We want a six-axis collaborative arm for coffee bars, one that takes a paper cup from the machine and hands it to a guest with no fence in between. It has to carry 3 kg at the tool face and reach 626 mm. Each joint should manage at least 150°/s, the base should turn a full circle either way, and the tool should come back to the same spot within 0.1 mm. Include a gripper for our cups, which taper slightly and are 62 mm across where you'd hold them. If the power goes, the arm must stop and hold itself up with its load. No cable along the arm that a sleeve can catch, please, and splashes are daily life there, so IP54. One person has to carry it in, so keep it under 15 kg with gripper and trim.

The counters are already cut. The foot bolts to a plate 27 mm below the counter top with four M6 on a 110 mm circle, in a 137 mm hole. A notch 26 mm wide runs out to 88 mm from the centre, and from there a tunnel 26 wide and 24 high takes the supply cable. Guests shouldn't see any of that. The cabinet gives 48 V and a CAN pair, and the arm may average 150 W. Other tools must fit too, so the tool face is ISO 9409-1-50-4-M6.

We'll build 600 a year and sell at a middle price, so cost matters, but not ahead of reliability. We're a machine builder with our own turning and milling. Assembly is by hand at benches, and we can't heat-treat castings, so those must arrive ready to machine. A failed joint has to be repairable in our workshop without scrapping the arm.

# The design

**What the shoulder has to lift**

I start with the reach. An upper arm of 246 mm, a forearm of 228 and a wrist link of 117.5 put the last axis 591.5 mm out. With the tool turned outward its face lies 113 + 105 = 218 mm to the side of the base axis, so the reach is √(591.5² + 218²) = 630 mm. Turned inward it falls to about 592, which the data sheet must say.

The worst pose for the shoulder is a level arm with the wrist bent so that the tool points partly along the arm. The load then hangs 474 + √(117.5² + 105²) = 632 mm from J2, and takes 3 × 9.81 × 0.632 = 18.6 N m. The arm's own weight takes more than that. My estimate for the sum is 49.5 N m. The elbow sees about 24 N m and the first wrist joint about 7.

One joint size for all six axes would be simplest to make. But a large joint weighs an estimated 2.25 kg and a wrist joint 1.35, so three large ones in the wrist add 0.9 × 9.81 × (0.474 + 0.474 + 0.59) = 14 N m at the shoulder, which is then overloaded. Three sizes would multiply tooling at 600 arms a year. I take two: large for J1 to J3, small for J4 to J6. J1 lifts nothing, but it swings everything and can share the large one.

**Gear and motor**

Backlash decides the gear. Three arc minutes in a planetary gear at the shoulder would be 0.55 mm at the tool, against a target of 0.1. So I buy strain wave component sets, 100:1, with a hollow cam. The large frameless motor gives 0.75 N m; times 100 at 70% that is 52 N m. The small one gives 0.25 N m, or 17 N m after the gear, so there the gear's average limit of 11 N m counts. At 180°/s the large motor runs at 3,000 rpm, and at 220°/s the small one at about 3,670.

One crossed roller bearing, 40 x 65 x 10 in the large joint, carries the output. A tilting moment of 50 N m counts as 2 × 50 / 0.0525 = 1.9 kN of radial load, against a static rating of 10.6 kN. Two ball bearings would lengthen every barrel.

I could bore the gear's seats straight into the housing casting, but then a thin cast wall centres the gear, and a repair means working inside the arm. Instead each joint is a closed module of turned 6061 cases. The gear case sits on the roller bearing and carries the toothed ring, so one piece centres the gear, and the drive case is centred on the same ring. In the large joints the module slides into an 82 mm bore with 0.04 mm to spare on the radius. Sixteen M3 screws clamp the bearing's degreased outer ring: 16 × 3.3 kN × 0.15 × 30 mm is about 240 N m of friction. Four 3 mm dowels key the output flange to its steel hub. At a brake stop of 129 N m they see 129 / 0.0168 / 28.3 mm² = 270 MPa of shear.

**Wires through six turning joints**

With the drives in the cabinet, eighteen phase wires plus encoder and brake leads would have to pass J1. With a drive board in each joint only four wires pass: 48 V, ground and the CAN pair. They run twisted through a fixed tube in the hollow shaft, 10 mm bore in the large joints and 8 in the small, and are held on both sides of each joint so that the free length twists. Slip rings would allow endless turning, which nobody asks for. At 150 W the supply current averages 3.1 A, so AWG20 serves as far as the elbow.

The tube also carries the output's magnet ring above the drive board, while the motor's ring turns just below it. Both encoder readers sit on the board itself, without cables. In J1 to J3 an aluminium block leads the power stage's heat into the module's rear plate.

**Holding with the power off**

A friction brake would hold without play, but it needs a disc on the motor shaft and a large coil round it. I use a pin: a spring lifts it between the three teeth of a steel star, and a 10 mm wide solenoid pushes it clear and holds it there at 1.2 W. In the large joints the star slips on its shaft at 0.9 N m, or 90 N m at the joint before losses and 129 with them, so it holds the load and limits the blow in an emergency stop. But 129 is above the gear's 107 N m for repeated peaks: its maker has to confirm it for rare stops, or the star must slip sooner. The price is that the motor can turn up to 120° before a tooth meets the pin. That is 1.2° at the joint and up to 13 mm at the tool from the shoulder alone, or about 25 mm if elbow and wrist sink too, with some slip on top.

**Links, skin and foot**

The arms, base and housings are A356 gravity die castings, which the foundry supplies in T6. Sand cores make the hollow arms and housings. Welded tube would need a fixture and a machined ring at every end. At its waist the upper arm is 72 mm across with a 3.5 mm wall; 49.5 N m there gives about 4 MPa, so casting and stiffness set the wall.

A bolted flange would stand out by its screw heads. Instead each spigot sits in a collar, held by radial M3 countersunk screws under a bonded band. In the large couplings twelve screws at 39 mm radius share 129 N m at about 280 N each. The lids carry no load and are moulded in PC-ABS, with ribs that take a knock into the housing's bore. O-rings, lip seals and foam gaskets close the joints.

The foot is 129 mm across. A moulded trim disc of 186 mm lies on the counter: its 136 mm sleeve drops into the hole, and its rim passes the notch by 5 mm. The gripper is a bought 50 N parallel unit with a self-locking drive. I make only its fingers, stainless strip rolled to the cup with 2 mm rubber pads. They close from 82 to 56 mm, and their open mouth is 73.7 mm wide, so a 62 mm cup fits; how well the pads follow its taper is to be tested. A hood moulded in PC-ABS covers the gripper's plug and lead. Two M3 countersunk screws hold it to the tool flange; it goes on last, and comes off first when the tool is changed.

Steel hubs, shafts and pins are turned and ground where they run; brake stars, brackets and fingers are laser cut. Motors, gears, bearings, seals, solenoids, magnet rings and connectors are bought.

**Building and mending it**

The module goes together on the bench: hub, bearing and gear; then the motor in its case; then rear plate, brake, boards and magnet rings. It enters the housing from the lid's side and is screwed from the output's. The bus is threaded before its connector housing goes on. Joints are added from the base outward, and the bus between them is plugged in under their lids. For a repair I open the joint's lid and its neighbour's (for J1 the base cover, for J6 the tool flange), unplug the bus, take off the bands and radial screws at both couplings, and the joint comes away. Behind the output flange are the screws that release the module.

**Against the brief**

- Payload: not shown yet. An estimated 49.5 of 52 N m leaves 5% for errors in the weights, and acceleration isn't in it. The sum has to be redone with weighed parts and a real cycle, then tested; a cycle that averages above 52 N m or peaks above 105 needs a stronger shoulder motor, and one above 64 or 107 a stronger gear too. The gripper counts as part of the 3 kg, and a load whose centre lies beyond the tool face must be lighter.
- Reach: met at 630 mm, with the tool turned outward.
- Speed: 180°/s and 220°/s by drive rating; to be tested loaded.
- Base turn: met, 360° each way. Only the controller limits travel, so a lost count could overtwist the wires. The drives must therefore keep the count through a power cut, or J1, J5 and J6 need a trailing stop; neither is in the model yet.
- Return within 0.1 mm: to be tested.
- Power loss: the brakes hold, at 90 N m against 49.5, but the arm sinks first, as above. That stays open until the buyer has answered whether 25 mm will do; if not, the star needs more teeth or the joint a friction brake. The slip from full speed is still to be calculated. A hot solenoid starts with 0.5 N against a 0.32 N spring. Both to be tested. The gripper's drive is self-locking, because a plain one may drop a hot cup when the power goes.
- Working beside guests: missed so far. Collisions are sensed from motor current, which is to be tested and works only after the blow, and 180°/s at 630 mm is 2 m/s from one joint alone, more when several turn together. So wherever guests can reach, the controller must cap the speed to suit the contact limits of ISO/TS 15066. The cap has to be worked out and measured, and may slow the serving. The controller also keeps the folded wrist off the upper arm, and grips a paper cup with less than the full 50 N; how much less is to be tested.
- Cables: met. Along the arm they run inside. A lead of about 50 mm from the tool socket to the gripper has to run outside, just where guests reach, so the hood covers it.
- IP54: joints and links are sealed, but the foot stands on its plate without a gasket; to be tested. Splashes can creep in there, so whoever installs the arm beds the foot in sealant, round its bolts too. The sealant, which isn't in the parts list yet, comes with the arm and is a kind that stays soft, because the foot has to come off for a repair of J1. The gripper is specified without a rating, and must be ordered to IP54.
- Mass: met on a budget of 12.7 kg. Built, it may come to about 13.4, which still passes.
- 150 W average: to be tested on a real serving cycle.
- Counter, foot and tool face: met by size, with 129 mm in the 137 mm hole, and four M6 on 110 mm at the foot and on 50 mm at the tool. The supply plug is still to be chosen, and has at most 22 mm of height in the tunnel.
- Workshop repair: met. The J5 and J6 harnesses take a full turn each way on 128 mm of free wire, so I treat them as wearing parts; a twist test has to set when they are changed.
- Price: not costed; it needs quotes for 600 a year, gears and motors first.

The model that follows still lacks the speed cap and a safeguard for the turn count, and the payload and the sinking at a power cut are open. I won't release it for a coffee bar before all of that is settled.

design.py (build123d, millimetres) builds the pieces and their assembly, and ends with product, the parts list, where each made piece names the folder of its shop programs. Its other words: bodies: what moves as one, the first standing still; joins: how the copies of a body hold; joints: a tree, each at 0 in the pose drawn; stops: copies that meet at the end of a range; couples: gears, screws, belts and cables; springs: their two ends; order: each copy with the way it comes from, and how far; show: about six seconds of the product at work; stands: false if it is held, hung or bolted down; mounted: what a wall, door or bench holds; yearly: how many are made in a year; spec: the ratings, loads, sizes and flows of such a product; drives: what moves each axis; tools: tool points with their payload; harnesses: wires and cables with their ends, holds and runs, cut to length; tolerances: datums, sizes and fits that matter, by piece. Part 1 of 3:

FILE: design.py
"""Six-axis collaborative arm, 3 kg, 626 mm reach, with a parallel gripper and the trim disc of its counter."""

import math
from collections import defaultdict
from dataclasses import dataclass
from functools import cache

from build123d import *


# ---------------------------------------------------------------- links and pose
SHOULDER_Z = 150.5  # foot to J2
UPPER_ARM = 246  # J2 to J3
FOREARM = 228  # J3 to J4
WRIST_SIDE = 113  # J5 beside J1
TOOL = 105  # J5 to the tool face
BASE_TURN = 66  # where the base socket points
LEAN = 15.5  # upper arm from upright
ELBOW = 123.5  # forearm from straight
WRIST_TURN = 71  # J6 from parallel with J4

# ---------------------------------------------------------------- screws
# Class 12.9, set with thread locker, which also seals the module screws' heads; those that touch plastics have a nylon patch. Neither is drawn
PITCH = {2: 0.4, 2.5: 0.45, 3: 0.5, 4: 0.7, 6: 1, 10: 0.75, 16: 1.5}
CLEARANCE = {2: 2.4, 2.5: 2.7, 3: 3.4, 4: 4.5, 6: 6.6}
COUNTERBORE = {2.5: 5, 3: 6, 4: 7.5, 6: 10.5}
CAP_HEAD = {2: (3.8, 1.5), 2.5: (4.5, 2), 3: (5.5, 2.5), 4: (7, 3), 6: (10, 5)}  # ISO 4762: head, key
SUNK_HEAD = 6.72  # ISO 10642 M3
RUN_OUT = 2  # pitches of drilled hole under a blind thread

# ---------------------------------------------------------------- couplings: a spigot in a collar, screwed from the side under a band
SEAM = 9  # band and turning gap
COLLAR = 8.5
COLLAR_WALL = 3.5
BAND_T, BAND_BEVEL = 1.5, 0.6
BAND_SLIT, BAND_TAPE = 0.6, 0.05  # transfer tape bonds it to the collar
SPIGOT_IN = 3  # the spigot ends this far behind the collar's root
SPIGOT_WALL, LINK_WALL = 6, 9  # an arm's spigot is thicker, so that its threads end blind behind the O-ring
LINK_GAP = 0.1  # collar's end to a link's shoulder
COLLAR_SCREW_Z, COLLAR_SCREW_L, COLLAR_SINK, COLLAR_THREAD = 4.5, 8, 0.2, 5.5
CORD, GROOVE_Z, GROOVE_W, GROOVE_DEPTH = 1.5, -1.5, 2, 1.15  # O-ring
NOSE_STEP, NOSE_Z, CONE_Z, CONE_ANGLE = 0.75, 2, 1, 30  # on the spigot's slimmer nose the O-ring clears the screw holes by 0.4; a cone behind them squeezes it
KEY_PIN, KEY_PIN_L, KEY_PIN_IN, KEY_HOLE = 2, 6, 3.5, 2.5  # spring pin that clocks the spigot; its free end is 2.4 across
PLAY, SLIDE, PRESS = 0.015, 0.04, 0.008  # on the radius: off a pilot, off a spigot or module, tight on a pressed seat
ENCODER_PRESS = 0.018  # on the radius, at the tightest: cable tube in hub and motor carrier on shaft, whose grip alone keeps the encoder rings from turning
STEADY_PLAY = 0.016  # on the radius, in the steady bearing's seat before the motor carrier closes it
BALL_SEAT = 0.006  # on the radius, tight on a ball bearing's ring (k5 shaft, N7 bore); the front bearing is tight on both, and has C3 clearance
ROLLER_PLAY = 0.006  # on the radius, loose on both rings of the preloaded roller bearing (g5 shaft, H7 bore)
PILOT = 0.004  # on the radius, off the seats that centre the gear and the encoders
DOWEL_FIT = 0.01  # a dowel's hole is reamed so much under size to hold it, and so much over to slide on it
DOWEL_ZONE = 0.012  # position of the large hub's dowel holes, and of its flange's
GLUE = 0.02  # bond line
RUBBER_FIT = 0.15  # on the radius of a seal or grommet
FACE_CORD, FACE_GROOVE = 1, (1.3, 0.8)  # O-ring under the head of a socket or button

# ---------------------------------------------------------------- lids
LID_WALL, LID_EDGE, LID_DISH, LID_SLOPE = 2.2, 3, 1.5, 2
LID_BOSS, LID_FLOOR = 8, 2
LID_WASHER = (2.5, 4.5, 0.8)  # rubber-faced and captive on its screw; the gasket keeps the lid against it as the floor settles
GASKET, GASKET_GAP = 2, 1.35  # self-adhesive closed-cell foam, thick enough for the scatter of pillars, board and lid
RIB_ANGLES, RIB_SPAN, RIB_T, RIB_W, CAP_RIB_W = (0, 120, 240), 6.4, 1.3, 3, 2  # pairs of ribs that locate a lid in the bore
RIB_REACH, RIB_PLAY, RIB_LEAD, RIB_DRAFT = 2.5, 0.06, 0.7, 0.6
PILLAR_ANGLES = (60, 180, 300)
PILLAR, PILLAR_SHORT, PILLAR_TALL, PILLAR_AF, PILLAR_STUD, PILLAR_M = 14, 10, 18, 5, 6, 2.5
BOARD_T = 1.6
CAP_TOP, CAP_R, LIGHT_H, LIGHT_R, BUTTON_R, BUTTON_RIM, BUTTON_DISH = 62, 33, 4, 24, 17, 2, 0.4
LAMP_R, LAMP_WINDOW = 26.5, 4.5
LAMP_ANGLES = tuple(a + b for a in (0, 120, 240) for b in (-30, 0, 30))
LAMP_BOARD_R, SWITCH_H, SWITCH_GAP, BUTTON_T, BUTTON_SQUEEZE = 30.7, 5, 0.9, 4, 0.4

# ---------------------------------------------------------------- inside every joint
LIP, SEAL_W, CAM_SEAL_W, ROLLER_W, BALL_W, STEADY_W = 5, 4, 7, 10, 7, 4
FLANGE_WEB, FLANGE_PILOT, HUB_SHOULDER, HUB_SPIGOT = 7.5, 2, 2.5, 2.5
MODULE_SINK = 3.5
DOWEL, DOWEL_L, DOWEL_OUT, DOWEL_HOLE = 2.5, 12, 3, 2.7  # clocks the module in its housing
NIP = 0.25  # the roller bearing's rings, up to 0.12 narrow, stand proud of their seats, so that the screws clamp them
CASE_SEAT, CASE_SHOULDER, CASE_FLANGE, CUP_ROOM = 4, 2.5, 10, 1.5  # gear case: on the roller bearing, and under the toothed ring
FRICTION_T = 0.15  # shim under the flexspline
CASE_WALL, CAM_HUB, CAM_PILOT, CAM_GRIP, CAM_SEAL_Z = 9.5, 2.5, 2, 4, -6
TRACK_STEP, TRACK_LEAD, TRACK_OVER = 1, 15, 2  # the cam seal's track stands proud of the tube: the lip passes thread and shoulder free, and is spread by a cone
MAGNET_OVER = 2  # the magnets stand out of the stack at each end
STATOR_SLOTS, SLOT_W, SLOT_DEPTH = 18, 3.5, 4
PLATE_T, PLATE_PILOT = 9.8, 1.5
PLATE_ANGLES, TIE_L, CASE_THREAD = (30, 150, 205, 330), 45, 7  # uneven, so that cases and plate fit one way only
BRAKE_ANGLE, LEAD_ANGLE, LEAD_SLOT = 120, 240, 9
LEAD_BUSH, LEAD_COLLAR, LEAD_WELL, LEAD_SEAT = (6, 8, 10), (10.5, 0.8), 11, 3.5  # keeps the motor leads off the brake star
STAR_LIFT, STAR_T, STAR_TEETH, STAR_ROOT, STAR_TIP, CLUTCH_H, SHIM_T = 0.6, 2, 3, 7, 3, 0.9, 0.5
PIN_D, PIN_L, PIN_BORE, PIN_DEPTH, STROKE = 6, 6.1, 4, 4.5, 3
BUSH_OD, BUSH_L, BUSH_IN, BUSH_CUT = 9, 9, 6, 0.7  # its top guides the thrown pin, and is cut away where the star passes
BUSH_BAND = [-0.005, 0.01]  # on its seat as drawn: 9 r7, so that it can't turn into the star's way
VENT_D = 2  # through the rear plate inside the spring, so that the pin draws no vacuum
SPRING_OD, SPRING_WIRE, SPRING_COILS, SPRING_FREE = 3.6, 0.25, 10, 10.5  # 0.32 N thrown, 0.64 N held down
SOLENOID_L, SOLENOID_W, SOLENOID_AXIS, SOLENOID_HOLES, COIL_R = 15, 10, 5.5, (3.5, 11.5), 4.2
ROD_COLLAR, ROD_RECESS = (2.2, 0.6), (2.4, 4)  # on the push rod above the star, and its room in the frame: the plunger stays in when the lid points down
CORE_L, CORE_CONE, CORE_RADII = 5, 35, (0.9, 1.9)  # plunger and core meet in a long cone, which gives the pull at the start of the stroke
BRACKET_T, BRACKET_SPAN, BRACKET_DROP, BRACKET_EDGE = 1, 13, 3, 3
CARRIER_Z, STEADY_Z, STEADY_FLOAT = 6.5, 6.3, 0.3  # above the rear plate; the bearing that steadies the tube floats in the rotor shaft
MAGNET, POLE_PAIRS, POLE_W, TRACK_GAP = (15, 29, 1), 32, 1.28, 3.6  # encoder ring for the iC-MU reader: master track outside, nonius inside
READER_R, READER_H, READER_GAP = POLE_PAIRS * POLE_W / math.pi - TRACK_GAP / 2, 0.9, 0.5
CARRIER_WALL, CARRIER_T, SPANNER_R, SPANNER_HOLE = 1, 1.5, 11, 2
TUBE_PITCH, TUBE_THREAD, CARRIER_THREAD = 0.5, 6.5, 4.5
GROMMET_T, GROMMET_L = 0.8, 4
CLIP_W, CLIP_T, CLIP_REACH = 6, 0.8, 5.5
POST_X, POST_D, POST_H, POST_SHANK = 17, 5, 5, 3.7  # carries the clip on the drive board
PEG_D = 3  # hole under a Micro-Fit socket
HEAT_ANGLE, HEAT_RADII, HEAT_SIDES = 165, (18.5, 29.8, 33.5, 40.3), (-11, 6)  # block under the bridge of a large joint: table's edge, both faces of its web, foot's edge
HEAT_FOOT, HEAT_TABLE, HEAT_SCREWS, HEAT_CORNER = 3, 4, 6.4, 2.5
GAP_PAD, GAP_PAD_ROOM = 2.5, 2.3  # soft: it lies on the board's copper, and the transistors sink into it
WAVE_PRESS = 0.4  # wave washers are drawn this far into what they press on


@dataclass(eq=False)
class JointSize:
    """One size of joint. Its axis is z with the lid on top, its neck points along x, and the two cross at the origin."""

    name: str
    r: float  # barrel at the band, and neck
    belly: float  # barrel at its fullest
    r_top: float  # barrel at the lid's top
    out: float  # origin to the output end
    top: float  # origin to the lid's top
    neck: float  # origin to the neck's end
    blend: float  # fillet between neck and barrel
    seam: float  # the lid's seam, on the axis
    slant: float
    dish: float  # radius of the lid's sunk centre
    bore: float  # radius
    collar_screws: int
    module_screws: tuple  # thread, length, count, radius; they hold the gear's torque on the roller bearing's degreased outer ring: M3 at 2 N m, M2.5 at 1.1
    flange_screws: tuple
    cup_screws: tuple
    ring_screws: tuple
    cam_screws: tuple
    hub_dowels: tuple  # diameter, length, count, radius
    seal: tuple  # bore, outside
    roller: tuple
    front: tuple
    rear: tuple
    steady: tuple
    cam_seal: tuple
    tube_bore: float
    bundle: float  # bore of the clip and the grip that hold the bus on both sides of the joint
    gear: tuple  # toothed ring's outside and width, pitch circle, cup's length, boss diameter, thickness and bore
    motor: tuple  # outside, stack, end winding, stator's bore, rotor's bore, bare rim
    motor_lift: float  # gear to the lower end winding
    preload: tuple  # wave washer: bore, outside, sheet, fitted height, waves
    clutch: tuple
    circlip: tuple  # groove, thickness, width, lug
    pillar_r: float
    pin_r: float
    board_r: float
    sockets: tuple  # on the drive board, for tube, neck and motor: x, y and the way the wires leave
    brake_socket: tuple
    pegs: int  # so many of these three sockets have a peg

    def __post_init__(self):
        self.collar = self.r - BAND_T
        self.spigot = self.collar - COLLAR_WALL
        self.nose = self.spigot - NOSE_STEP
        self.throat = self.nose - SPIGOT_WALL
        self.link_throat = self.spigot - LINK_WALL
        self.z_coupling = -self.out - SEAM
        self.z_web = self.z_coupling + COLLAR - FLANGE_WEB
        self.z_roller = LIP - self.out
        self.z_ledge = self.z_roller + ROLLER_W
        self.z_case = self.z_ledge - CASE_SEAT
        self.z_cup = self.z_ledge + HUB_SHOULDER
        self.z_hub = self.z_cup - FRICTION_T
        self.z_gear = self.z_cup + self.gear[3]
        self.z_ring = self.z_gear - self.gear[1]
        self.z_split = self.z_gear - self.gear[1] / 2
        self.z_front = self.z_gear + CAM_HUB
        self.z_stack = self.z_gear + self.motor_lift + self.motor[2]
        self.z_leads = self.z_stack + self.motor[1] + self.motor[2]
        self.z_rear = self.z_stack + self.motor[1] + MAGNET_OVER + 2
        self.z_rim = self.z_leads + 1 + PLATE_PILOT
        self.z_plate = self.z_rear + PLATE_T
        self.z_star = self.z_plate + STAR_LIFT
        self.z_circlip = self.z_star + STAR_T + CLUTCH_H + SHIM_T
        self.z_steady = self.z_plate + STEADY_Z
        self.z_end = self.z_steady + STEADY_W + STEADY_FLOAT
        self.z_board = self.z_plate + PILLAR
        self.z_motor_ring = self.z_board - READER_H - READER_GAP - MAGNET[2]
        self.z_output_ring = self.z_board + BOARD_T + READER_H + READER_GAP
        self.z_tube = (self.z_web + GROMMET_T, self.z_output_ring + MAGNET[2] + CARRIER_T)
        self.z_boss = self.z_board + BOARD_T + PILLAR_SHORT
        self.z_cam_seal = self.z_gear + CAM_SEAL_Z
        self.z_track = (self.z_cam_seal - CAM_SEAL_W - TRACK_OVER, self.z_cam_seal - TRACK_STEP / math.tan(math.radians(TRACK_LEAD)))
        self.roller_seat, self.roller_bore = self.roller[0] / 2 - ROLLER_PLAY, self.roller[1] / 2 + ROLLER_PLAY
        self.track_r, self.tube_end_r = self.cam_seal[0] / 2, self.steady[0] / 2
        self.tube_r = self.track_r - TRACK_STEP
        self.lead_r = self.motor[0] / 2 - self.motor[5] - 1
        self.star_r = self.pin_r - 1.2
        self.lead_bush_r = self.star_r + 1 + LEAD_BUSH[1] / 2
        self.flat = self.pin_r + SOLENOID_AXIS


LARGE = JointSize(
    "Large", r=44, belly=45.8, r_top=43.5, out=59, top=58.5, neck=48, blend=2, seam=37, slant=10, dish=34.5,
    bore=41, collar_screws=12, module_screws=(3, 16, 16, 38), flange_screws=(4, 20, 8, 15.5), cup_screws=(4, 12, 8, 12),
    ring_screws=(3, 12, 12, 31), cam_screws=(2, 8, 4, 10.6), hub_dowels=(3, 12, 4, 16.8), seal=(45, 55), roller=(40, 65), front=(25, 37), rear=(20, 32), steady=(12, 18),
    cam_seal=(16, 28), tube_bore=10, bundle=2.7, gear=(70, 7.5, 50.8, 28.8, 32, 4.3, 16), motor=(70, 10, 5, 51, 40, 2), motor_lift=7.5,
    preload=(26.4, 31.6, 0.5, 1.6, 4), clutch=(20.3, 28, 0.4, CLUTCH_H, 4), circlip=(19, 1.2, 2.6, 4),
    pillar_r=37.5, pin_r=30, board_r=40.6,
    sockets=((10.5, 24.5, 320), (10.5, -24.5, 40), (-27, -7, 270)), brake_socket=(-4, 20), pegs=3)
SMALL = JointSize(
    "Small", r=35, belly=35.8, r_top=34, out=65, top=49.5, neck=43.5, blend=7, seam=23.5, slant=20, dish=24.5,
    bore=32, collar_screws=8, module_screws=(2.5, 12, 8, 29.8), flange_screws=(3, 20, 6, 11.5), cup_screws=(3, 10, 6, 8.5),
    ring_screws=(3, 12, 6, 22), cam_screws=(2, 8, 4, 8.1), hub_dowels=(2.5, 10, 3, 12.4), seal=(35, 45), roller=(30, 55), front=(20, 32), rear=(17, 30), steady=(10, 15),
    cam_seal=(13, 22), tube_bore=8, bundle=2.2, gear=(50, 6, 35.6, 24.5, 23, 3, 12), motor=(50, 8, 4, 35, 26, 1.6), motor_lift=10.5,
    preload=(24.6, 29.6, 0.4, 1.4, 4), clutch=(17.2, 24, 0.3, CLUTCH_H, 3), circlip=(16.2, 1, 2.3, 3.8),
    pillar_r=27.5, pin_r=21.5, board_r=31.3,
    sockets=((5.1, 20.3, 330), (3.3, -21.3, 30), (-20.5, -10.4, 297)), brake_socket=(-18.5, 7.5), pegs=2)
BELLY_Z = -8

# ---------------------------------------------------------------- base and station disc
FOOT_R, FOOT_WALL, BASE_WALL = 64.5, 8, 4.5
BASE_H = SHOULDER_Z + LARGE.z_coupling
BASE_KNEE, BASE_WAIST, BASE_BLEND = (64, 17), (44.4, 69), 20  # radius, height
BOLT_R, BOLT_ANGLES, BOLT_SEAT, POCKET_D = 55, (45, 135, 225, 315), 10, 13
FOOT_PIN, FOOT_PIN_R, FOOT_PIN_DEPTH = 4, 60, 7  # two H7 holes for the mount's round and diamond pins
DRAFT, SPOT_FACE = 2, 0.8
SOCKET_Z, SOCKET_SEAT, SOCKET_SPOT, SOCKET_HEAD, SOCKET_M, SOCKET_L = 13, 61.5, 20, 9.8, 16, 12
SOCKET_SHELL, SOCKET_AF, SOCKET_OUT, SOCKET_DEPTH = (14, 17), 19, 20, 10
EARTH_R, EARTH_Z, EARTH_ANGLE = 47, 26, 180
BASE_CLIP_R, BASE_CLIP_Z = 42, 36
COVER_Z, COVER_T, COVER_GAP, COVER_SCREW_R, COVER_ANGLES = 4.5, 1, 0.5, 52, (90, 270)
LOBE_R, BOSS_W = 10, 9  # behind a bolt pocket; under a screw
COUNTER = 27  # the foot stands this far under the counter's top
DISC_R, DISC_EYE, DISC_TOP, DISC_EDGE, DISC_WALL = 93, 58.2, 38, 2, 3
SLEEVE_R, SLEEVE_NOTCH = 66, 26  # lines the hole in the counter
# The counter has a 137 hole, notched as wide as the sleeve out to radius 88 for the base socket; from there a tunnel 26 x 24 under its top takes plug and cable

# ---------------------------------------------------------------- arms
ARM_WALL = 3.5
LINK_START = COLLAR + LINK_GAP
UPPER_L = UPPER_ARM - 2 * LARGE.neck
UPPER_ROWS = ((LARGE.r, LINK_START), (40.5, 35), (36.8, 65), (36, 90), (38.5, 118), (LARGE.r - 0.5, UPPER_L - LINK_START))  # radius, length
FORE_SIDE = LARGE.neck - WRIST_SIDE + SMALL.neck + SEAM + SMALL.out  # elbow coupling to the middle of the wrist end
FORE_L = FOREARM - SMALL.neck
FORE_END = FORE_L - LINK_START
FORE_ROWS = (  # x and z inside the bend, x and z outside it, half width
    (LARGE.r, 0, -LARGE.r, 0, LARGE.r), (44, 5, -42.5, 14, 43), (45.5, 11, -31, 40, 40.5), (49, 17, -9, 61, 36.5), (56, 21, 19, 72.5, 33),
    (70, 22.5, 54, 76.5, 30.5), (95, 23, 92, 78, 29), (125, 22, 125, 80, 29.5), (152, 20, 152, 83.5, 32),
    (FORE_END, FORE_SIDE - SMALL.r, FORE_END, FORE_SIDE + SMALL.r, SMALL.r))
LEDGE_T = 5  # behind a collar's shoulder

# ---------------------------------------------------------------- tool flange: ISO 9409-1-50-4-M6
TOOL_L = TOOL + SMALL.z_coupling
TOOL_R, REGISTER_D, REGISTER_L, RECESS_D, RECESS_L, TOOL_BOLT_R, TOOL_PIN = 34, 63, 4, 31.5, 6, 25, 6
TOOL_ROOM, TOOL_LEDGE, TOOL_WELL, TOOL_FLOOR, TOOL_BOARD_R, TOOL_SCREW_R = 23, -19, 16, -22, 22.5, 19
PORT_Z, PORT_SEAT, PORT_SPOT, PORT_HEAD, PORT_M, PORT_L = -12, 32, 14, 6.8, 10, 8
IO_OUT, IO_DEPTH, IO_NUT, IO_NUT_AF = 6, 7, 5.5, 12  # the tool socket and its lock nut
TEACH_ANGLES = (70, -170)
IO_ANGLE = -100
TOOL_INLET = (10.5, -9.5, 90)  # first pin of the bus socket on the tool board, and the way the wires leave
HOOD_ROWS = ((26, 10.5, -91, -1.5), (56, 9.5, -63.5, -3.5), (59, 6.5, -60.5, -6.5))  # over the tool's plug and lead: distance from J6, half width, both ends
HOOD_ROOM = ((25, 8.5, -89, -3.5), (55, 7.5, -61.5, -5.5), (57, 5.5, -59.5, -7.5))
HOOD_FOOT, HOOD_SPAN, HOOD_ANGLE, HOOD_THREAD = (37.2, 16), 40, 24, 6.5  # radius and length of its foot on the flange, width, screws to each side of the socket

# ---------------------------------------------------------------- gripper: x is up, z runs away from the flange
GRIP_L, GRIP_W, GRIP_TOP, GRIP_UNDER, GRIP_ROUND, GRIP_SOLE, GRIP_BEVEL = 104, 58, 31, 24, 24, 3, 4
GRIP_BLOCK, GRIP_BLOCK_Z, GRIP_BLOCK_H = (38, 14), 87, 5  # the body stands out through its sole
GRIP_COUPLING, GRIP_FOOT, GRIP_PILOT, GRIP_GLAND_Z = 13, 6, 28, 50
JAW_W, JAW_H, JAW_IN, JAW_OUT, JAW_Y, JAW_TRAVEL = 10, 16, 8, 1, 19, 13
CUP_D, CUP_Z, CUP_TRAVEL, CUP_WRAP = 62, 40, 10, 30  # a paper cup where it is gripped: before the jaws, their travel, half a finger's arc
FINGER_T, FINGER_HEEL, FINGER_SCREWS, PAD_T = 2.5, 5.5, 9, 2

UP = (Align.CENTER, Align.CENTER, Align.MIN)
DOWN = (Align.CENTER, Align.CENTER, Align.MAX)


# ================================================================ helpers
def polar(r, angle, z=0.0):
    return (r * math.cos(math.radians(angle)), r * math.sin(math.radians(angle)), z)


def spaced(count, start=0.0):
    return tuple(start + 360 * k / count for k in range(count))


def tan(angle):
    return math.tan(math.radians(angle))


def radial(r, angle, z):
    """A place on a round wall whose z points outward."""
    return Rot(0, 0, angle) * Pos(r, 0, z) * Rot(0, 90, 0)


def corners(profile):
    """The corners of a turned profile; a third number chamfers that corner."""
    points = []
    for k, (r, z, *edge) in enumerate(profile):
        for other in (profile[k - 1], profile[(k + 1) % len(profile)]) if edge else ():
            share = edge[0] / math.dist((r, z), other[:2])
            points.append((r + (other[0] - r) * share, z + (other[1] - z) * share))
        if not edge:
            points.append((r, z))
    return points


def half_section(profile, plane=Plane.XZ):
    with BuildSketch(plane, mode=Mode.PRIVATE) as section:
        with BuildLine():
            Polyline(corners(profile), close=True)
        make_face()
    return section.sketch


def rectangle(r0, r1, z0, z1):
    return [(r0, z0), (r1, z0), (r1, z1), (r0, z1)]


@dataclass(eq=False)
class Holes:
    """Like holes along z on one circle. They start at z and go up (way 1) or down (way -1)."""

    name: str
    radius: float
    angles: tuple
    z: float
    way: int
    d: float
    depth: float
    tapped: bool = False
    through: bool = False
    sink: tuple = ()  # counterbore: diameter, depth

    def places(self, deeper=0.0):
        return [Pos(polar(self.radius, a, self.z + self.way * deeper)) * Rot(90 + 90 * self.way, 0, 0) for a in self.angles]


def drill(places, d, depth, blind_thread=False):
    """Holes into the part that is being built, against each place's z."""
    with Locations(*places):
        Cylinder(d / 2, depth, align=DOWN, mode=Mode.SUBTRACT)
        if blind_thread:
            Cylinder((d - PITCH[d]) / 2, depth + RUN_OUT * PITCH[d], align=DOWN, mode=Mode.SUBTRACT)


def drill_circles(circles):
    for holes in circles:
        drill(holes.places(), holes.d, holes.depth, holes.tapped and not holes.through)
        if holes.sink:
            drill(holes.places(), *holes.sink)


# ================================================================ couplings: the origin is the collar's root, z points at the spigot's piece
def neck_coupling(j):
    return Plane(origin=(j.neck, 0, 0), x_dir=(0, 0, -1), z_dir=(1, 0, 0)).location


def output_coupling(j):
    return Pos(0, 0, j.z_coupling)


UPPER_ENDS = (Location(), Pos(0, 0, UPPER_L) * Rot(180, 0, 0))
FORE_ELBOW = Rot(180, 0, 0)
FORE_WRIST = Plane(origin=(FORE_L, 0, FORE_SIDE), x_dir=(0, 0, -1), z_dir=(-1, 0, 0)).location


def collar_screw_places(j, r):
    return [radial(r, a, COLLAR_SCREW_Z) for a in spaced(j.collar_screws, 180 / j.collar_screws)]


def key_pin_place(j):
    return Pos(0, j.nose - KEY_PIN_IN, -SPIGOT_IN)


def collar_profile(j):
    """From the collar's root outside, over its end, down the pilot bore, the cone and the sealing bore to the shoulder."""
    return [(j.collar, 0), (j.collar, COLLAR, 0.3), (j.spigot, COLLAR, 0.8), (j.spigot, CONE_Z + NOSE_STEP / tan(CONE_ANGLE)), (j.nose, CONE_Z), (j.nose, -SPIGOT_IN)]


def spigot_profile(j, z=0.0):
    """From the nose's end to the start of the pilot, for a coupling at the height z."""
    return [(j.nose - SLIDE, z - SPIGOT_IN, 0.5), (j.nose - SLIDE, z + NOSE_Z), (j.spigot - SLIDE, z + NOSE_Z, 0.3)]


def add_collar(j, at):
    root, end, (bore, _, lead), *inside = collar_profile(j)
    revolve(at * half_section([(0, 0), root, end, (0, COLLAR)]), Axis.Z.located(at))
    revolve(at * half_section([(0, COLLAR), (bore + lead, COLLAR), (bore, COLLAR - lead), *inside, (0, -SPIGOT_IN)]), Axis.Z.located(at), mode=Mode.SUBTRACT)


def drill_sunk(places):
    """Holes for countersunk M3 screws; the places lie by COLLAR_SINK above the surface."""
    mouth, hole = SUNK_HEAD / 2 + 2 * COLLAR_SINK, CLEARANCE[3] / 2
    with Locations(*places):
        Cone(hole - 0.5, mouth, mouth - hole + 0.5, align=DOWN, mode=Mode.SUBTRACT)
        Cylinder(hole, COLLAR_WALL + 1, align=DOWN, mode=Mode.SUBTRACT)


def drill_collar(j, at):
    drill_sunk([at * p for p in collar_screw_places(j, j.collar + COLLAR_SINK)])
    drill([at * key_pin_place(j)], KEY_PIN, KEY_PIN_L / 2)


def groove_profile(j):
    return rectangle(j.nose - GROOVE_DEPTH, j.nose + 1, GROOVE_Z, GROOVE_Z + GROOVE_W)


def finish_spigot(j, at):
    revolve(at * half_section(groove_profile(j)), Axis.Z.located(at), mode=Mode.SUBTRACT)
    drill([at * p for p in collar_screw_places(j, j.spigot)], 3, COLLAR_THREAD, True)
    drill([at * key_pin_place(j) * Rot(180, 0, 0)], KEY_HOLE, KEY_PIN_L / 2 + 0.5)


def make_band(j):
    """A slit ring that is bonded round the collar and hides its screws."""
    bore = j.collar + BAND_TAPE
    with BuildPart() as band:
        revolve(half_section([(bore + 0.1, 0), (j.r - BAND_BEVEL, 0), (j.r, BAND_BEVEL), (j.r - 0.1, COLLAR, 0.3), (bore + 0.1, COLLAR), (bore, BAND_BEVEL)]), Axis.Z)
        with BuildSketch(Plane.XY.offset(BAND_BEVEL)):
            with Locations((j.r, 0)):
                Rectangle(3 * BAND_T, BAND_SLIT)
        extrude(amount=COLLAR, both=True, taper=-DRAFT, mode=Mode.SUBTRACT)
    return band.part


# ================================================================ housings and lids
def barrel_radius(j, z):
    """The barrel's outline is one arc from the band through the belly to the lid's top."""
    arc = Edge.make_three_point_arc((j.r, -j.out), (j.belly, BELLY_Z), (j.r_top, j.top))
    return arc.arc_center.X + math.sqrt(arc.radius**2 - (z - arc.arc_center.Y) ** 2)


def seam_plane(j, lift=0.0):
    return Plane(Pos(0, 0, j.seam) * Rot(0, -j.slant, 0)).offset(lift)


@cache
def housing_skin(j):
    with BuildPart() as skin:
        with BuildSketch(Plane.XZ):
            with BuildLine():
                Polyline((-j.r, -j.out), (0, -j.out), (0, j.top), (-j.r_top, j.top))
                ThreePointArc((-j.r_top, j.top), (-j.belly, BELLY_Z), (-j.r, -j.out))
            make_face()
        revolve(axis=Axis.Z)
        with BuildSketch(Plane.YZ):
            Circle(j.r)
        extrude(amount=j.neck)
        fillet(skin.edges().filter_by(GeomType.BSPLINE), j.blend)
    return skin.part


def housing_bore(j):
    """From the output end: seats of the seal and the roller bearing, then the module's bore."""
    return [(j.seal[1] / 2 + 0.5, -j.out), (j.seal[1] / 2, 0.5 - j.out), (j.seal[1] / 2, j.z_roller), (j.roller_bore, j.z_roller),
            (j.roller_bore, j.z_case - NIP - 0.4), (j.roller_bore + 0.4, j.z_case - NIP), (j.bore, j.z_case - NIP), (j.bore, j.top)]


def neck_room(j):
    """The cored passage in the neck, in the coupling's frame."""
    wide, ledge = j.r - ARM_WALL - 1, -SPIGOT_IN - LEDGE_T
    return [(0, -j.neck), (wide, -j.neck), (wide, ledge - 3), (j.throat, ledge), (j.throat, 0), (0, 0)]


def housing_holes(j):
    (m, _, count, r), depth = j.module_screws, j.out + j.z_case - NIP
    return [Holes("module screws", r, spaced(count), -j.out, 1, CLEARANCE[m], depth, through=True, sink=(COUNTERBORE[m], MODULE_SINK)),
            Holes("dowel", r, (180 / count,), -j.out, 1, DOWEL - DOWEL_FIT, depth, through=True)]


def make_housing(j):
    neck = neck_coupling(j)
    with BuildPart() as housing:
        add(housing_skin(j))
        split(bisect_by=seam_plane(j), keep=Keep.BOTTOM)
        revolve(half_section([(0, -j.out), *housing_bore(j), (0, j.top)], Plane.YZ), Axis.Z, mode=Mode.SUBTRACT)
        revolve(neck * half_section(neck_room(j)), Axis.X, mode=Mode.SUBTRACT)
        add_collar(j, neck)
        drill_collar(j, neck)
        drill_circles(housing_holes(j))
    return housing.part


def lid_outline(j, r_top, top, wall):
    """Three points of a lid's side, from under the seam to its top."""
    low = j.seam - j.belly * tan(j.slant) - 2
    r_low = barrel_radius(j, low)
    return (r_low - wall, low), ((r_low + r_top) / 2 + 0.15 - wall, (low + top) / 2), (r_top - wall, top - wall)


@cache
def lid_body(j, wall=0.0):
    """The lid as a solid, or with a wall the room in it."""
    side, top, dish = lid_outline(j, j.r_top, j.top, wall), j.top - wall, j.dish + wall / 3
    with BuildPart() as body:
        with BuildSketch(Plane.XZ) as section:
            with BuildLine():
                ThreePointArc(*side)
                Polyline(side[2], (dish, top), (dish - LID_SLOPE, top - LID_DISH), (0, top - LID_DISH), (0, side[0][1]), side[0])
            make_face()
            fillet(section.vertices().sort_by_distance(side[2])[0], LID_EDGE - wall)
        revolve(axis=Axis.Z)
    return body.part


@cache
def cap_body(wall=0.0):
    """The taller lid of J6, stepped for the light ring."""
    side = lid_outline(SMALL, CAP_R, CAP_TOP - LIGHT_H, wall)
    with BuildPart() as body:
        with BuildSketch(Plane.XZ):
            with BuildLine():
                ThreePointArc(*side)
                Polyline(side[2], (LIGHT_R - wall, side[2][1]), (LIGHT_R - wall - 0.1, CAP_TOP - wall), (0, CAP_TOP - wall), (0, side[0][1]), side[0])
            make_face()
        revolve(axis=Axis.Z)
    return body.part


def lid_bosses(j, z, top):
    with BuildPart(mode=Mode.PRIVATE) as bosses:
        with Locations(*[polar(j.pillar_r, a, z) for a in PILLAR_ANGLES]):
            Cone(LID_BOSS / 2, LID_BOSS / 2 + 0.2, top - z - LID_DISH - 0.2, align=UP)
        with BuildSketch(Plane.XY.offset(z)):  # webs to the wall
            with PolarLocations(j.pillar_r + LID_BOSS / 2 - 0.3, len(PILLAR_ANGLES), PILLAR_ANGLES[0]):
                Rectangle(3, 5)
        extrude(amount=top - z - LID_DISH - 0.2, taper=-0.6)
    return bosses.part


def lid_screw_holes(j, z, top):
    m, sink = CLEARANCE[PILLAR_M] / 2, COUNTERBORE[PILLAR_M] / 2
    with BuildPart(mode=Mode.PRIVATE) as hole:
        revolve(half_section([(0, z), (m, z), (m, z + LID_FLOOR), (sink - 0.15, z + LID_FLOOR), (sink, top), (0, top)]), Axis.Z)
    return [Pos(polar(j.pillar_r, a)) * hole.part for a in PILLAR_ANGLES]


def lid_ribs(j, wide, over, body):
    """Ribs that reach into the housing's bore, so that it takes a knock on the lid in place of the pillars; drawn over it, they meet the wall."""
    splay = math.degrees(RIB_SPAN / 2 / j.bore)
    with BuildPart(mode=Mode.PRIVATE) as rib:
        with BuildSketch():
            with Locations((-wide, 0)):
                Rectangle(wide + over, RIB_T, align=(Align.MIN, Align.CENTER))
        extrude(amount=CAP_TOP, taper=-RIB_DRAFT)
        chamfer(rib.edges().group_by(Axis.Z)[0].sort_by(Axis.X)[-1], RIB_LEAD)
    angles = [a + side * splay for a in RIB_ANGLES for side in (-1, 1)]
    return [Rot(0, 0, a) * Pos(j.bore - RIB_PLAY, 0, j.seam + polar(j.bore, a)[0] * tan(j.slant) - RIB_REACH) * rib.part & body for a in angles]


def make_lid(j):
    with BuildPart() as lid:
        add(lid_body(j))
        add(lid_body(j, LID_WALL), mode=Mode.SUBTRACT)
        add(lid_ribs(j, RIB_W, LID_WALL, lid_body(j, LID_WALL / 2)))
        split(bisect_by=seam_plane(j, GASKET_GAP))
        add(lid_ribs(j, RIB_W, 0, lid_body(j, LID_WALL / 2)))
        add(lid_bosses(j, j.z_boss, j.top))
        add(lid_screw_holes(j, j.z_boss, j.top), mode=Mode.SUBTRACT)
    return lid.part


LAMP_BOARD_Z = SMALL.z_board + BOARD_T + PILLAR_TALL
CAP_BOSS_Z = LAMP_BOARD_Z + BOARD_T
CAP_SHELF = CAP_TOP - LIGHT_H


def cap_openings():
    with BuildPart(mode=Mode.PRIVATE) as openings:
        with Locations((0, 0, CAP_TOP)):
            Cone(BUTTON_R + 0.1, BUTTON_R + 0.2, LID_WALL, align=DOWN)
        with Locations(*[polar(LAMP_R, a, CAP_SHELF) for a in LAMP_ANGLES]):
            Cone(LAMP_WINDOW / 2, LAMP_WINDOW / 2 + 0.1, LID_WALL, align=DOWN)
    return [*openings.solids(), *lid_screw_holes(SMALL, CAP_BOSS_Z, CAP_SHELF)]


def make_cap():
    with BuildPart() as cap:
        add(cap_body())
        add(cap_body(LID_WALL), mode=Mode.SUBTRACT)
        add(lid_ribs(SMALL, CAP_RIB_W, LID_WALL, cap_body(LID_WALL / 2)))
        split(bisect_by=seam_plane(SMALL, GASKET_GAP))
        add(lid_ribs(SMALL, CAP_RIB_W, 0, cap_body(LID_WALL / 2)))
        add(lid_bosses(SMALL, CAP_BOSS_Z, CAP_SHELF))
        add(cap_openings(), mode=Mode.SUBTRACT)
    return cap.part


def make_light_ring():
    with BuildPart() as ring:
        revolve(half_section([(LIGHT_R + 0.05, 0), (CAP_R, 0), (CAP_R - 0.1, LIGHT_H), (LIGHT_R + 0.15, LIGHT_H)]), Axis.Z)
        fillet(ring.edges().group_by(Axis.Z)[-1].sort_by(SortBy.RADIUS)[-1], LID_EDGE)
    return ring.part


def pause_button_profile():
    """A silicone key: its skirt stands on the lamp board and seals under the cap, its stem hangs over the switch."""
    top = CAP_TOP - CAP_BOSS_Z
    under, skirt, rim, dish = top - LID_WALL, BUTTON_R + 2, BUTTON_R - BUTTON_RIM, top - BUTTON_DISH
    return [(0, SWITCH_H + SWITCH_GAP), (2, SWITCH_H + SWITCH_GAP), (2.3, dish - BUTTON_T), (rim, dish - BUTTON_T), (skirt - 2, dish - BUTTON_T - 1.5), (skirt - 1.7, 0),
            (skirt + 0.3, 0), (skirt, under + BUTTON_SQUEEZE), (BUTTON_R, under + BUTTON_SQUEEZE), (BUTTON_R - 0.1, top, 0.4), (rim, top), (rim - BUTTON_DISH, dish), (0, dish)]


def make_pause_button():
    with BuildPart() as button:
        revolve(half_section(pause_button_profile()), Axis.Z)
    return button.part


def gasket_outlines(j):
    """Centre and half axes of the outer and the inner ellipse, in the seam's plane."""
    stretch = math.hypot(1, tan(j.slant))
    near, far = (barrel_radius(j, j.seam + side * j.r * tan(j.slant)) - 0.1 for side in (1, -1))
    return ((near - far) / 2, (near + far) / 2 * stretch, (near + far) / 2), (GASKET * tan(j.slant) / 2, j.bore * stretch + GASKET * tan(j.slant) / 2, j.bore)


def make_gasket(j):
    outer, inner = gasket_outlines(j)
    with BuildPart() as gasket:
        with BuildSketch():
            with Locations((outer[0], 0)):
                Ellipse(*outer[1:])
            with Locations((inner[0], 0)):
                Ellipse(*inner[1:], mode=Mode.SUBTRACT)
        extrude(amount=GASKET)
    return gasket.part


# ================================================================ the made pieces of a joint module
def output_flange_profile(j):
    end, face, bore = j.z_coupling - SPIGOT_IN, j.z_coupling + COLLAR, j.tube_end_r + 0.25
    pilot, top = j.roller[0] / 2 - PLAY, j.z_roller + FLANGE_PILOT - NIP
    return [(j.throat, end, 0.5), *spigot_profile(j, j.z_coupling), (j.spigot - SLIDE, face, 0.3), (j.seal[0] / 2, face), (j.seal[0] / 2, j.z_roller, 0.6),
            (pilot, j.z_roller), (pilot, top, 0.4), (bore, top, 0.4), (bore, j.z_web, 0.4), (j.throat, j.z_web)]


def output_flange_holes(j):
    m, _, count, r = j.flange_screws
    return [Holes("hub screws", r, spaced(count, 180 / count), j.z_web, 1, CLEARANCE[m], j.z_roller + FLANGE_PILOT - j.z_web, through=True, sink=(COUNTERBORE[m], m + 0.2))]


def hub_dowel_holes(j):
    """In the hub and in the flange. The dowels alone carry a brake stop: 129 N m at 270 MPa of shear, in the wrist 28 N m at 150."""
    (d, length, count, r), face = j.hub_dowels, j.z_roller + FLANGE_PILOT
    return [Holes("dowels", r, spaced(count), z, way, d - way * DOWEL_FIT, length / 2 + 1) for z, way in ((face, 1), (face - NIP, -1))]


def make_output_flange(j):
    with BuildPart() as flange:
        revolve(half_section(output_flange_profile(j)), Axis.Z)
        finish_spigot(j, output_coupling(j))
        drill_circles([*output_flange_holes(j), hub_dowel_holes(j)[1]])
    return flange.part


def output_hub_profile(j):
    """The roller bearing's seat and the flexspline's spigot are ground in one setting."""
    low, seat, shoulder, land = j.z_roller + FLANGE_PILOT, j.roller_seat, j.seal[0] / 2 + 1, j.gear[4] / 2 + 2.5
    spigot, top = j.gear[6] / 2 - PILOT, j.z_hub + HUB_SPIGOT
    return [(j.tube_end_r, low, 0.4), (seat, low, 0.5), (seat, j.z_ledge), (shoulder, j.z_ledge, 0.2), (shoulder, j.z_cup - 0.8, 0.2),
            (land, j.z_cup - 0.8), (land, j.z_hub), (spigot, j.z_hub), (spigot, top, 0.4), (j.tube_end_r, top, 0.2)]


def output_hub_holes(j):
    low = j.z_roller + FLANGE_PILOT
    (m, _, count, r), (cup_m, _, cup_count, cup_r) = j.flange_screws, j.cup_screws
    return [Holes("flange screws", r, spaced(count, 180 / count), low, 1, m, j.z_hub - low, True, True),
            Holes("flexspline screws", cup_r, spaced(cup_count), low, 1, cup_m, j.z_hub - low, True, True)]


def make_output_hub(j):
    with BuildPart() as hub:
        revolve(half_section(output_hub_profile(j)), Axis.Z)
        drill_circles([*output_hub_holes(j), hub_dowel_holes(j)[0]])
    return hub.part


def cable_tube_profile(j):
    """Pressed into the hub to a shoulder; its track runs in the cam's seal, its top in the steady bearing, with a fine thread for the output carrier."""
    (low, top), bore, hub = j.z_tube, j.tube_bore / 2, j.z_hub + HUB_SPIGOT
    seat, journal, crest = j.tube_end_r + ENCODER_PRESS, j.tube_end_r - PILOT, j.tube_end_r - PLAY
    track = [(j.tube_r, j.z_track[0]), *[(j.track_r, z) for z in j.z_track], (j.tube_r, j.z_cam_seal)]
    return [(bore, low), (seat, low, 0.4), (seat, hub), (j.tube_r, hub), *track, (j.tube_r, j.z_steady - 1), (j.tube_r - 0.15, j.z_steady), (journal, j.z_steady),
            (journal, top - TUBE_THREAD - 0.5), (crest, top - TUBE_THREAD), (crest, top, 0.3), (bore, top)]


def make_cable_tube(j):
    with BuildPart() as tube:
        revolve(half_section(cable_tube_profile(j)), Axis.Z)
    return tube.part


def gear_case_profile(j):
    """It sits on the roller bearing and carries the toothed ring, so one piece centres the gear on the output."""
    seat, ring, cup, outside = j.roller_bore, j.gear[0] / 2 + PILOT, j.gear[2] / 2 + CUP_ROOM, j.bore - SLIDE
    relief, flange = seat - CASE_SHOULDER, j.z_ring - CASE_FLANGE
    return [(seat, j.z_case, 0.4), (outside, j.z_case, 0.4), (outside, j.z_split, 0.4), (ring, j.z_split, 0.4), (ring, j.z_ring), (cup, j.z_ring),
            (cup, flange, 0.5), (relief, flange), (relief, j.z_ledge), (seat, j.z_ledge)]


def gear_case_holes(j):
    (m, length, count, r), (ring_m, _, ring_count, ring_r) = j.module_screws, j.ring_screws
    return [Holes("module screws", r, spaced(count), j.z_case, 1, m, MODULE_SINK + length + 1 - j.out - j.z_case, True),
            Holes("dowel", r, housing_holes(j)[1].angles, j.z_case, 1, DOWEL_HOLE, DOWEL_OUT + 0.5),
            Holes("toothed ring screws", ring_r, spaced(ring_count), j.z_ring, -1, ring_m, CASE_THREAD, True),
            Holes("tie screws", j.pillar_r, PLATE_ANGLES, j.z_split, -1, PILLAR_M, CASE_THREAD, True)]


def make_gear_case(j):
    with BuildPart() as case:
        revolve(half_section(gear_case_profile(j)), Axis.Z)
        drill_circles(gear_case_holes(j))
    return case.part


def drive_case_profile(j):
    """Centred on the toothed ring's upper half; a wall with the front bearing, and the motor room above."""
    ring, seat, stator = j.gear[0] / 2 + PILOT, j.front[1] / 2 - BALL_SEAT, j.motor[0] / 2 + GLUE
    wall, winding = j.z_gear + CASE_WALL, j.motor[0] / 2 - j.motor[5] / 2
    return [(ring, j.z_split, 0.4), (j.bore - SLIDE, j.z_split, 0.4), (j.bore - SLIDE, j.z_rim, 0.4), (stator, j.z_rim, 0.4), (stator, j.z_stack),
            (winding, j.z_stack), (winding, wall), (seat, wall, 0.4), (seat, j.z_front), (seat - 2, j.z_front), (seat - 2, j.z_gear + 1), (ring, j.z_gear + 1)]


def head_groove(j):
    """Room for the heads of the toothed ring's screws: radii, mouth and floor."""
    m, _, _, r = j.ring_screws
    return r - m - 0.5, j.gear[0] / 2 - 0.1, j.z_gear + 1, j.z_gear + m + 0.5


def winding_trough(j):
    """Where the lower end winding dips into the wall: radii, floor and top; none if it stands clear."""
    floor = j.z_gear + j.motor_lift - 1
    return (j.front[1] / 2 + 4, j.motor[0] / 2 - j.motor[5] / 2, floor, j.z_gear + CASE_WALL) if j.motor_lift - 1 < CASE_WALL else None


def drive_case_holes(j):
    return [Holes("tie screws", j.pillar_r, PLATE_ANGLES, j.z_rim, -1, CLEARANCE[PILLAR_M], j.z_rim - j.z_split, through=True)]


def make_drive_case(j):
    with BuildPart() as case:
        revolve(half_section(drive_case_profile(j)), Axis.Z)
        revolve(half_section(rectangle(*head_groove(j))), Axis.Z, mode=Mode.SUBTRACT)
        if winding_trough(j):
            revolve(half_section(rectangle(*winding_trough(j))), Axis.Z, mode=Mode.SUBTRACT)
        drill_circles(drive_case_holes(j))
    return case.part

def rotor_shaft_profile(j):
    bore, front, drum, rear = j.tube_r + 0.5, j.front[0] / 2 + BALL_SEAT, j.motor[4] / 2 - GLUE, j.rear[0] / 2 + BALL_SEAT
    nose, low, high = j.z_front - CAM_PILOT, j.z_stack - MAGNET_OVER, j.z_stack + j.motor[1] + MAGNET_OVER
    steady, floor = j.steady[1] / 2 + STEADY_PLAY, j.z_steady - STEADY_FLOAT  # the motor carrier closes this seat to a sliding fit
    return [(bore, nose, 0.2), (front, nose, 0.3), (front, j.z_front + BALL_W), (front + 1.5, j.z_front + BALL_W), (front + 1.5, low), (drum, low, 0.5),
            (drum, high), (drum + 1.5, high), (drum + 1.5, high + 1), (rear + 1.5, high + 1), (rear + 1.5, j.z_rear), (rear, j.z_rear), (rear, j.z_end, 0.3),
            (steady, j.z_end, 0.3), (steady, floor), (bore, floor)]


def circlip_groove(j):
    return rectangle(j.circlip[0] / 2, j.rear[0] / 2 + 1, j.z_circlip - 0.1, j.z_circlip + j.circlip[1])


def rotor_shaft_holes(j):
    m, _, count, r = j.cam_screws
    return [Holes("cam screws", r, spaced(count), j.z_front - CAM_PILOT, 1, m, 5, True)]


def make_rotor_shaft(j):
    with BuildPart() as shaft:
        revolve(half_section(rotor_shaft_profile(j)), Axis.Z)
        revolve(half_section(circlip_groove(j)), Axis.Z, mode=Mode.SUBTRACT)
        drill_circles(rotor_shaft_holes(j))
    return shaft.part


def rear_plate_profile(j):
    seat, pilot, under, roof = j.rear[1] / 2 + 0.01, j.motor[0] / 2, j.z_rim - PLATE_PILOT, j.z_rear + BALL_W + j.preload[3]
    return [(seat, j.z_rear, 0.4), (seat + 3, j.z_rear, 0.3), (seat + 3, under), (pilot, under, 0.4), (pilot, j.z_rim), (j.bore - 0.2, j.z_rim, 0.3),
            (j.bore - 0.2, j.z_plate, 0.8), (seat - 3, j.z_plate, 0.2), (seat - 3, roof), (seat, roof)]


def rear_plate_holes(j):
    depth = j.z_plate - j.z_rim
    return [Holes("plate screws", j.pillar_r, PLATE_ANGLES, j.z_plate, -1, CLEARANCE[PILLAR_M], depth, through=True),
            Holes("pillars", j.pillar_r, PILLAR_ANGLES, j.z_plate, -1, PILLAR_M, depth, True, True)]


def brake_place(j):
    """On the rear plate over the brake pin, x pointing outward."""
    return Rot(0, 0, BRAKE_ANGLE) * Pos(j.pin_r, 0, j.z_plate)


BRACKET_PLACE = Plane(origin=(SOLENOID_AXIS, 0, 0), x_dir=(0, 1, 0), z_dir=(1, 0, 0)).location
SOLENOID_Z = PIN_L - BUSH_IN + STROKE
BRACKET_FEET = [(side * BRACKET_SPAN / 2, -BRACKET_DROP) for side in (-1, 1)]
BRACKET_EYES = [(0, SOLENOID_Z + z) for z in SOLENOID_HOLES]
BRACKET_THREAD = 5


def bracket_screw_places(j):
    return [brake_place(j) * BRACKET_PLACE * Pos(*foot) for foot in BRACKET_FEET]


def lead_bush_place(j):
    """On the floor of its well under the rear plate, x pointing outward."""
    return Rot(0, 0, LEAD_ANGLE) * Pos(j.lead_bush_r, 0, j.z_plate - LEAD_SEAT)


def lead_hole(j):
    under = j.z_rim - PLATE_PILOT
    return Holes("lead bush", j.lead_bush_r, (LEAD_ANGLE,), under, 1, LEAD_BUSH[1], j.z_plate - under, through=True, sink=(LEAD_WELL, j.z_plate - LEAD_SEAT - under))


HEAT_PLACE = Rot(0, 0, HEAT_ANGLE) * Pos(0, 0, LARGE.z_plate)
HEAT_HOLES = [Pos(LARGE.pillar_r, side * HEAT_SCREWS / 2) for side in (-1, 1)]
HEAT_H = PILLAR - GAP_PAD_ROOM


def heat_block_section():
    table, web, back, foot = HEAT_RADII
    return [(web, 0), (foot, 0), (foot, HEAT_FOOT), (back, HEAT_FOOT), (back, HEAT_H), (table, HEAT_H), (table, HEAT_H - HEAT_TABLE), (web, HEAT_H - HEAT_TABLE)]


def make_heat_block():
    """A Z profile that reaches over the brake star and leads the bridge's heat to the rear plate: 3.2 K/W with its pad, and paste under its foot."""
    low, high = HEAT_SIDES
    with BuildPart() as block:
        extrude(half_section(heat_block_section(), Plane.XZ.offset(-low)), high - low, dir=(0, 1, 0))
        with BuildSketch():  # clear of a tie screw
            with Locations((HEAT_RADII[2], -high)):
                RectangleRounded(high - low, high - low, HEAT_CORNER, align=(Align.MIN, Align.MAX))
        extrude(amount=HEAT_FOOT, mode=Mode.SUBTRACT)
        with Locations(*HEAT_HOLES):
            Hole(CLEARANCE[PILLAR_M] / 2)
    return block.part


def make_rear_plate(j):
    with BuildPart() as plate:
        revolve(half_section(rear_plate_profile(j)), Axis.Z)
        with BuildSketch(Plane.XY.offset(j.z_plate)):
            with PolarLocations(j.flat, 1, BRAKE_ANGLE):  # flat for the solenoid's bracket
                Rectangle(j.bore, 2 * j.bore, align=(Align.MIN, Align.CENTER))
        extrude(amount=-PLATE_T, mode=Mode.SUBTRACT)
        drill_circles([*rear_plate_holes(j), lead_hole(j)])
        drill([brake_place(j)], BUSH_OD, BUSH_IN)
        drill([brake_place(j)], VENT_D, PLATE_T)
        drill(bracket_screw_places(j), 2, BRACKET_THREAD, True)
        if j is LARGE:
            drill([HEAT_PLACE * hole for hole in HEAT_HOLES], PILLAR_M, PLATE_T)
    return plate.part


def brake_spacer_profile(j):
    return [(r, z, 0.2) for r, z in rectangle(j.rear[0] / 2 + 0.03, j.rear[0] / 2 + 1.8, j.z_rear + BALL_W, j.z_star)]


def make_brake_spacer(j):
    with BuildPart() as spacer:
        revolve(half_section(brake_spacer_profile(j)), Axis.Z)
    return spacer.part


def make_brake_star(j):
    """The pin catches a tooth; the star then slips under its wave washer until the rotor stands. Few, slim teeth give the pin time to rise, and soften the blow."""
    hub = j.clutch[1] / 2 + 1
    with BuildPart() as star:
        with BuildSketch() as flat:
            Circle(hub)
            with PolarLocations(0, STAR_TEETH, 180 / STAR_TEETH):
                Polygon((hub - 1, -STAR_ROOT / 2), (j.star_r + 0.5, -STAR_TIP / 2), (j.star_r + 0.5, STAR_TIP / 2), (hub - 1, STAR_ROOT / 2), align=None)
            fillet([v for v in flat.vertices() if abs(v.Y) > 1 and math.hypot(v.X, v.Y) < hub + 1], STAR_TIP)
            Circle(j.star_r, mode=Mode.INTERSECT)
            Circle(j.rear[0] / 2 + 0.15, mode=Mode.SUBTRACT)
        extrude(amount=STAR_T)
    return star.part


def brake_bush_profile():
    seat = BUSH_OD / 2 + 1.5 * PRESS
    return [(PIN_D / 2, 0), (seat, 0, 0.3), (seat, BUSH_L, 0.2), (PIN_D / 2, BUSH_L, 0.3)]


def make_brake_bush():
    with BuildPart() as bush:
        revolve(half_section(brake_bush_profile()), Axis.Z)
        with Locations((-BUSH_CUT, 0, BUSH_IN)):
            Box(BUSH_OD, 2 * BUSH_OD, BUSH_L, align=(Align.MAX, Align.CENTER, Align.MIN), mode=Mode.SUBTRACT)
    return bush.part


def brake_pin_profile():
    r = PIN_D / 2 - 0.025
    return [(PIN_BORE / 2, 0), (r, 0, 0.2), (r, PIN_L, 0.3), (0, PIN_L), (0, PIN_DEPTH), (PIN_BORE / 2, PIN_DEPTH)]


def make_brake_pin():
    with BuildPart() as pin:
        revolve(half_section(brake_pin_profile()), Axis.Z)
    return pin.part


def make_brake_spring():
    return make_ring(SPRING_OD - 2 * SPRING_WIRE, SPRING_OD, PIN_DEPTH)


def make_solenoid_bracket():
    with BuildPart() as bracket:
        with BuildSketch() as flat:
            with Locations((0, -BRACKET_DROP)):
                Rectangle(BRACKET_SPAN + 2 * BRACKET_EDGE, 2 * BRACKET_EDGE)
                Rectangle(SOLENOID_W, BRACKET_DROP + SOLENOID_Z + SOLENOID_L, align=(Align.CENTER, Align.MIN))
            fillet(flat.vertices(), 1.5)
            with Locations(*BRACKET_FEET, *BRACKET_EYES):
                Circle(CLEARANCE[2] / 2, mode=Mode.SUBTRACT)
        extrude(amount=BRACKET_T)
    return bracket.part


def motor_carrier_profile(j):
    """Pressed onto the rotor shaft up to its end; a puller takes it off by the rim."""
    bore, pocket, low, top = j.rear[0] / 2 + BALL_SEAT - ENCODER_PRESS, MAGNET[1] / 2 + GLUE, j.z_plate + CARRIER_Z, j.z_motor_ring + MAGNET[2]
    hub, rim = bore + CARRIER_T, pocket + CARRIER_WALL
    return [(bore, low, 0.3), (hub, low, 0.3), (hub, j.z_end - 1), (rim, j.z_end - 1, 0.2), (rim, top, 0.2), (pocket, top, 0.2), (pocket, j.z_motor_ring),
            (MAGNET[0] / 2, j.z_motor_ring), (MAGNET[0] / 2, j.z_end), (bore, j.z_end)]


def make_motor_carrier(j):
    with BuildPart() as carrier:
        revolve(half_section(motor_carrier_profile(j)), Axis.Z)
    return carrier.part


def output_carrier_profile(j):
    """A sleeve nut on the cable tube: it reaches through the drive board and clamps the steady bearing."""
    bore, sleeve, lip, rim = j.tube_end_r, j.tube_end_r + CARRIER_WALL, MAGNET[0] / 2 - GLUE, MAGNET[1] / 2
    low, under, top = j.z_steady + STEADY_W, j.z_tube[1] - CARRIER_T, j.z_tube[1]
    return [(bore, low, 0.2), (sleeve, low, 0.3), (sleeve, j.z_output_ring), (lip, j.z_output_ring, 0.2), (lip, under), (rim, under), (rim, top, 0.3), (bore, top)]


def spanner_holes(j):
    return Holes("pin spanner", SPANNER_R, spaced(2), j.z_tube[1], -1, SPANNER_HOLE, CARRIER_T, through=True)


def make_output_carrier(j):
    with BuildPart() as carrier:
        revolve(half_section(output_carrier_profile(j)), Axis.Z)
        drill_circles([spanner_holes(j)])
    return carrier.part


def make_drive_board(j):
    notches = ((0, j.bore - 9, 10), (BRAKE_ANGLE, j.flat - SOLENOID_W - 1, SOLENOID_W + 3), (LEAD_ANGLE, j.lead_bush_r - LEAD_BUSH[1] / 2, LEAD_SLOT))  # bus, solenoid, motor leads
    with BuildPart() as board:
        with BuildSketch():
            Circle(j.board_r)
            Circle(j.tube_end_r + CARRIER_WALL + 0.5, mode=Mode.SUBTRACT)
            for angle, r, width in notches:
                with PolarLocations(r, 1, angle):
                    RectangleRounded(j.board_r, width, 1.5, align=(Align.MIN, Align.CENTER), mode=Mode.SUBTRACT)
            with Locations(*[polar(j.pillar_r, a) for a in PILLAR_ANGLES]):
                Circle(CLEARANCE[PILLAR_M] / 2, mode=Mode.SUBTRACT)
            with Locations(*[socket[:2] for socket in j.sockets[:j.pegs]]):
                Circle(PEG_D / 2, mode=Mode.SUBTRACT)
            with Locations((POST_X, -CLIP_REACH)):
                Circle(POST_SHANK / 2, mode=Mode.SUBTRACT)
        extrude(amount=BOARD_T)
    return board.part


def make_lamp_board():
    with BuildPart() as board:
        with BuildSketch():
            Circle(LAMP_BOARD_R)
            with PolarLocations(SMALL.bore - CAP_RIB_W - 0.8, len(RIB_ANGLES), RIB_ANGLES[0]):  # clear of the cap's ribs
                RectangleRounded(RIB_SPAN, RIB_SPAN + 3, 1, align=(Align.MIN, Align.CENTER), mode=Mode.SUBTRACT)
            with Locations(*[polar(SMALL.pillar_r, a) for a in PILLAR_ANGLES]):
                Circle(CLEARANCE[PILLAR_M] / 2, mode=Mode.SUBTRACT)
        extrude(amount=BOARD_T)
    return board.part


# ================================================================ base, arms and tool flange
BASE_COUPLING = Pos(0, 0, BASE_H)


@cache
def base_skin():
    with BuildPart() as skin:
        with BuildSketch(Plane.XZ):
            with BuildLine():
                FilletPolyline((FOOT_R, 0), BASE_KNEE, BASE_WAIST, (LARGE.r, BASE_H), radius=BASE_BLEND)
                Polyline((LARGE.r, BASE_H), (0, BASE_H), (0, 0), (FOOT_R, 0))
            make_face()
        revolve(axis=Axis.Z)
        with BuildSketch(Plane.XY.offset(BOLT_SEAT + SPOT_FACE)):
            with PolarLocations(BOLT_R + POCKET_D / 2, len(BOLT_ANGLES), BOLT_ANGLES[0]):
                SlotCenterToCenter(POCKET_D, POCKET_D)
        extrude(amount=BASE_H, taper=-DRAFT, mode=Mode.SUBTRACT)
    return skin.part
